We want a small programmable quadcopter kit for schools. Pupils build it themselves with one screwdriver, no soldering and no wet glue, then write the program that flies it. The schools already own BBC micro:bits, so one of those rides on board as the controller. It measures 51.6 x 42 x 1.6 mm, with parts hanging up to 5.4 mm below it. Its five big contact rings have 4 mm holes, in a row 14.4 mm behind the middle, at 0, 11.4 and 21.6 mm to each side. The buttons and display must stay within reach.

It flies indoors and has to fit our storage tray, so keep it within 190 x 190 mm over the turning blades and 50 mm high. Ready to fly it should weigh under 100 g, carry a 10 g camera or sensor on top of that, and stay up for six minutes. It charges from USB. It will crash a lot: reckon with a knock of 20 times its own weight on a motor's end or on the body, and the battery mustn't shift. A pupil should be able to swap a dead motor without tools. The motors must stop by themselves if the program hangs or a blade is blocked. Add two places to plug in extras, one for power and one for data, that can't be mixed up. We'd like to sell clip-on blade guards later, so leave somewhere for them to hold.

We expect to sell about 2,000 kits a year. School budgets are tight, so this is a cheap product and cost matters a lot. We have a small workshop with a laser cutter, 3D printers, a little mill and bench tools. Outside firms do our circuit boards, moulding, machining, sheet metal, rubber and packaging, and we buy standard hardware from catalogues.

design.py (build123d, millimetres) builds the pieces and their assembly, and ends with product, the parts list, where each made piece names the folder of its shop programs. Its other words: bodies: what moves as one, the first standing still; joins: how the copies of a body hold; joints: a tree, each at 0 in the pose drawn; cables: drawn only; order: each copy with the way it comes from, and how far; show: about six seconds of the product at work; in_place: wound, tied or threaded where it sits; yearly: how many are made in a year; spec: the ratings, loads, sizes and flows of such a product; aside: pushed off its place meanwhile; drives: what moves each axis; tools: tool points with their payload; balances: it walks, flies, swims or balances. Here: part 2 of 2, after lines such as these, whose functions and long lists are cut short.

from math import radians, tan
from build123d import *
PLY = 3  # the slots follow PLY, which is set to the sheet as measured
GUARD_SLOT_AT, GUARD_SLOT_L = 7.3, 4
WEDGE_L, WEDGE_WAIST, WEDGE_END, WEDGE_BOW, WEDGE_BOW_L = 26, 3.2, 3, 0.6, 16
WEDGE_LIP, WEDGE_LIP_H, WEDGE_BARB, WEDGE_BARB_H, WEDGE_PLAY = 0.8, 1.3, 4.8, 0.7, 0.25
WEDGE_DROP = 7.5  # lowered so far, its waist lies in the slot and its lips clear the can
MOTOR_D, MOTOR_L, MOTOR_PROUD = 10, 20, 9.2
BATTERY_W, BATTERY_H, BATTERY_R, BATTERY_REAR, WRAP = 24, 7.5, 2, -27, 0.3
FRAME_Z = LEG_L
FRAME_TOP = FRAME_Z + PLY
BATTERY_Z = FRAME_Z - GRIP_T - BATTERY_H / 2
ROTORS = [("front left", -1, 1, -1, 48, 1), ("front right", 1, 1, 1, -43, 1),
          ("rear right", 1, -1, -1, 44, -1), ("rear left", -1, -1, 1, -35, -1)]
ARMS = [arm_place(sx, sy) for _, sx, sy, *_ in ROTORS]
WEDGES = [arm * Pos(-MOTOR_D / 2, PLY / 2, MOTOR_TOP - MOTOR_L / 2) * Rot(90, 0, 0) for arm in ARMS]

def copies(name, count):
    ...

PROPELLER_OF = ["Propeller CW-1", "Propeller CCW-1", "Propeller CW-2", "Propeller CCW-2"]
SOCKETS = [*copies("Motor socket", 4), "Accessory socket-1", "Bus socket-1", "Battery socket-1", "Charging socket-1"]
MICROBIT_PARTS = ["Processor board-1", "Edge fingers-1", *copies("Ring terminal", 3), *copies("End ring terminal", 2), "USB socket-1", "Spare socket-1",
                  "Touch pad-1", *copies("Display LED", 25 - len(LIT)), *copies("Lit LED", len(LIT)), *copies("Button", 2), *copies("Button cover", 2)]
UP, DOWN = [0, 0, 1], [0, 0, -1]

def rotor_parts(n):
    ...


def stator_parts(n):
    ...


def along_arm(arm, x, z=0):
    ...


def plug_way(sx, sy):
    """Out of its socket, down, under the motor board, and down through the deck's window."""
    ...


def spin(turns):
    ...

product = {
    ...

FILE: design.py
    "order": [
        {"put": ["Frame-1"]},
        {"put": copies("Leg", 4), "from": DOWN, "travel": 10},
        {"put": copies("Leg screw", 4), "from": UP, "travel": 15},
        # Each wedge goes down through the motor hole and back into its slot. Lowered to its waist it gives way, and the motor comes in from below,
        # shaft first, so that its leads never pass the hole. Both are then pushed up together
        *[step for n, arm in enumerate(ARMS, 1) for step in (
            {"put": [f"Wedge-{n}"], "path": [along_arm(arm, MOTOR_D / 2), [0, 0, WEDGE_L]]},
            {"put": stator_parts(n) + rotor_parts(n), "from": DOWN, "travel": 25, "aside": {f"Wedge-{n}": along_arm(arm, -WEDGE_LIP, -WEDGE_DROP)}})],
        {"put": ["Battery pad-1"], "from": DOWN, "travel": 10},
        {"put": ["Elastic band-1"], "in_place": "wound"},  # stretched over the hooks
        {"group": "stack", "steps": [
            {"put": ["Motor board-1"]},
            {"put": SOCKETS, "from": UP, "travel": 10},
            {"put": copies("Board nut", 4), "from": DOWN, "travel": 10},
            {"put": copies("Stack screw", 5), "from": DOWN, "travel": 15},
            {"put": copies("Contact spacer", 5), "from": UP, "travel": 15},
            {"put": MICROBIT_PARTS, "from": UP, "travel": 20},
            {"put": copies("Stack nut", 5), "from": UP, "travel": 10}]},
        {"put": ["@stack"], "from": UP, "travel": 20},
        {"put": copies("Board screw", 4), "from": DOWN, "travel": 15},
        # Plugs and sleeve come on their leads. A motor plug passes window and gap with the stack screwed down, at a motor change too
        *[{"put": [f"Motor plug-{k + 1}"], "path": plug_way(sx, sy)} for k, (_, sx, sy, *_) in enumerate(ROTORS)],
        {"put": ["Battery cell-1", "Battery wrap-1"], "from": [0, -1, 0], "travel": 55},
        {"put": ["Lead sleeve-1"], "from": [0, 1, 0], "travel": 10},
        {"put": ["Battery plug-1"], "from": [0, 1, 0], "travel": 12},
        {"put": PROPELLER_OF, "from": UP, "travel": 12},
    ],
    "show": [
        {"light": True, "seconds": 0.5},
        {"move": spin((1, 1, 1, 1)), "seconds": 1},
        {"move": spin((7, 7, 7, 7)), "seconds": 1.5, "steady": True},
        {"move": spin((11, 11, 14, 14)), "seconds": 1.2, "steady": True},
        {"move": spin((18, 15, 21, 18)), "seconds": 1.2, "steady": True},
        {"move": spin((20, 17, 23, 20)), "seconds": 1},
    ],
    "spec": {"grams": 82, "volts": 3.7, "watts": 30, "run_hours": 0.1,
             "loads": [{"on": "Frame-1", "newtons": 16, "way": UP, "at": list((ARMS[0] * Pos(GUARD_SLOT_AT, 0, FRAME_Z)).position)},
                       {"on": "Frame-1", "newtons": 16, "way": DOWN, "at": [0, 0, FRAME_TOP]},
                       {"on": "Wedge-1", "newtons": 16, "way": UP, "at": list((WEDGES[0] * Pos(-WEDGE_END / 2, -WEDGE_L / 2, PLY / 2)).position)},
                       {"on": "Battery wrap-1", "newtons": 5.6, "way": [0, 1, 0], "at": [0, BATTERY_REAR, BATTERY_Z]}]},
}
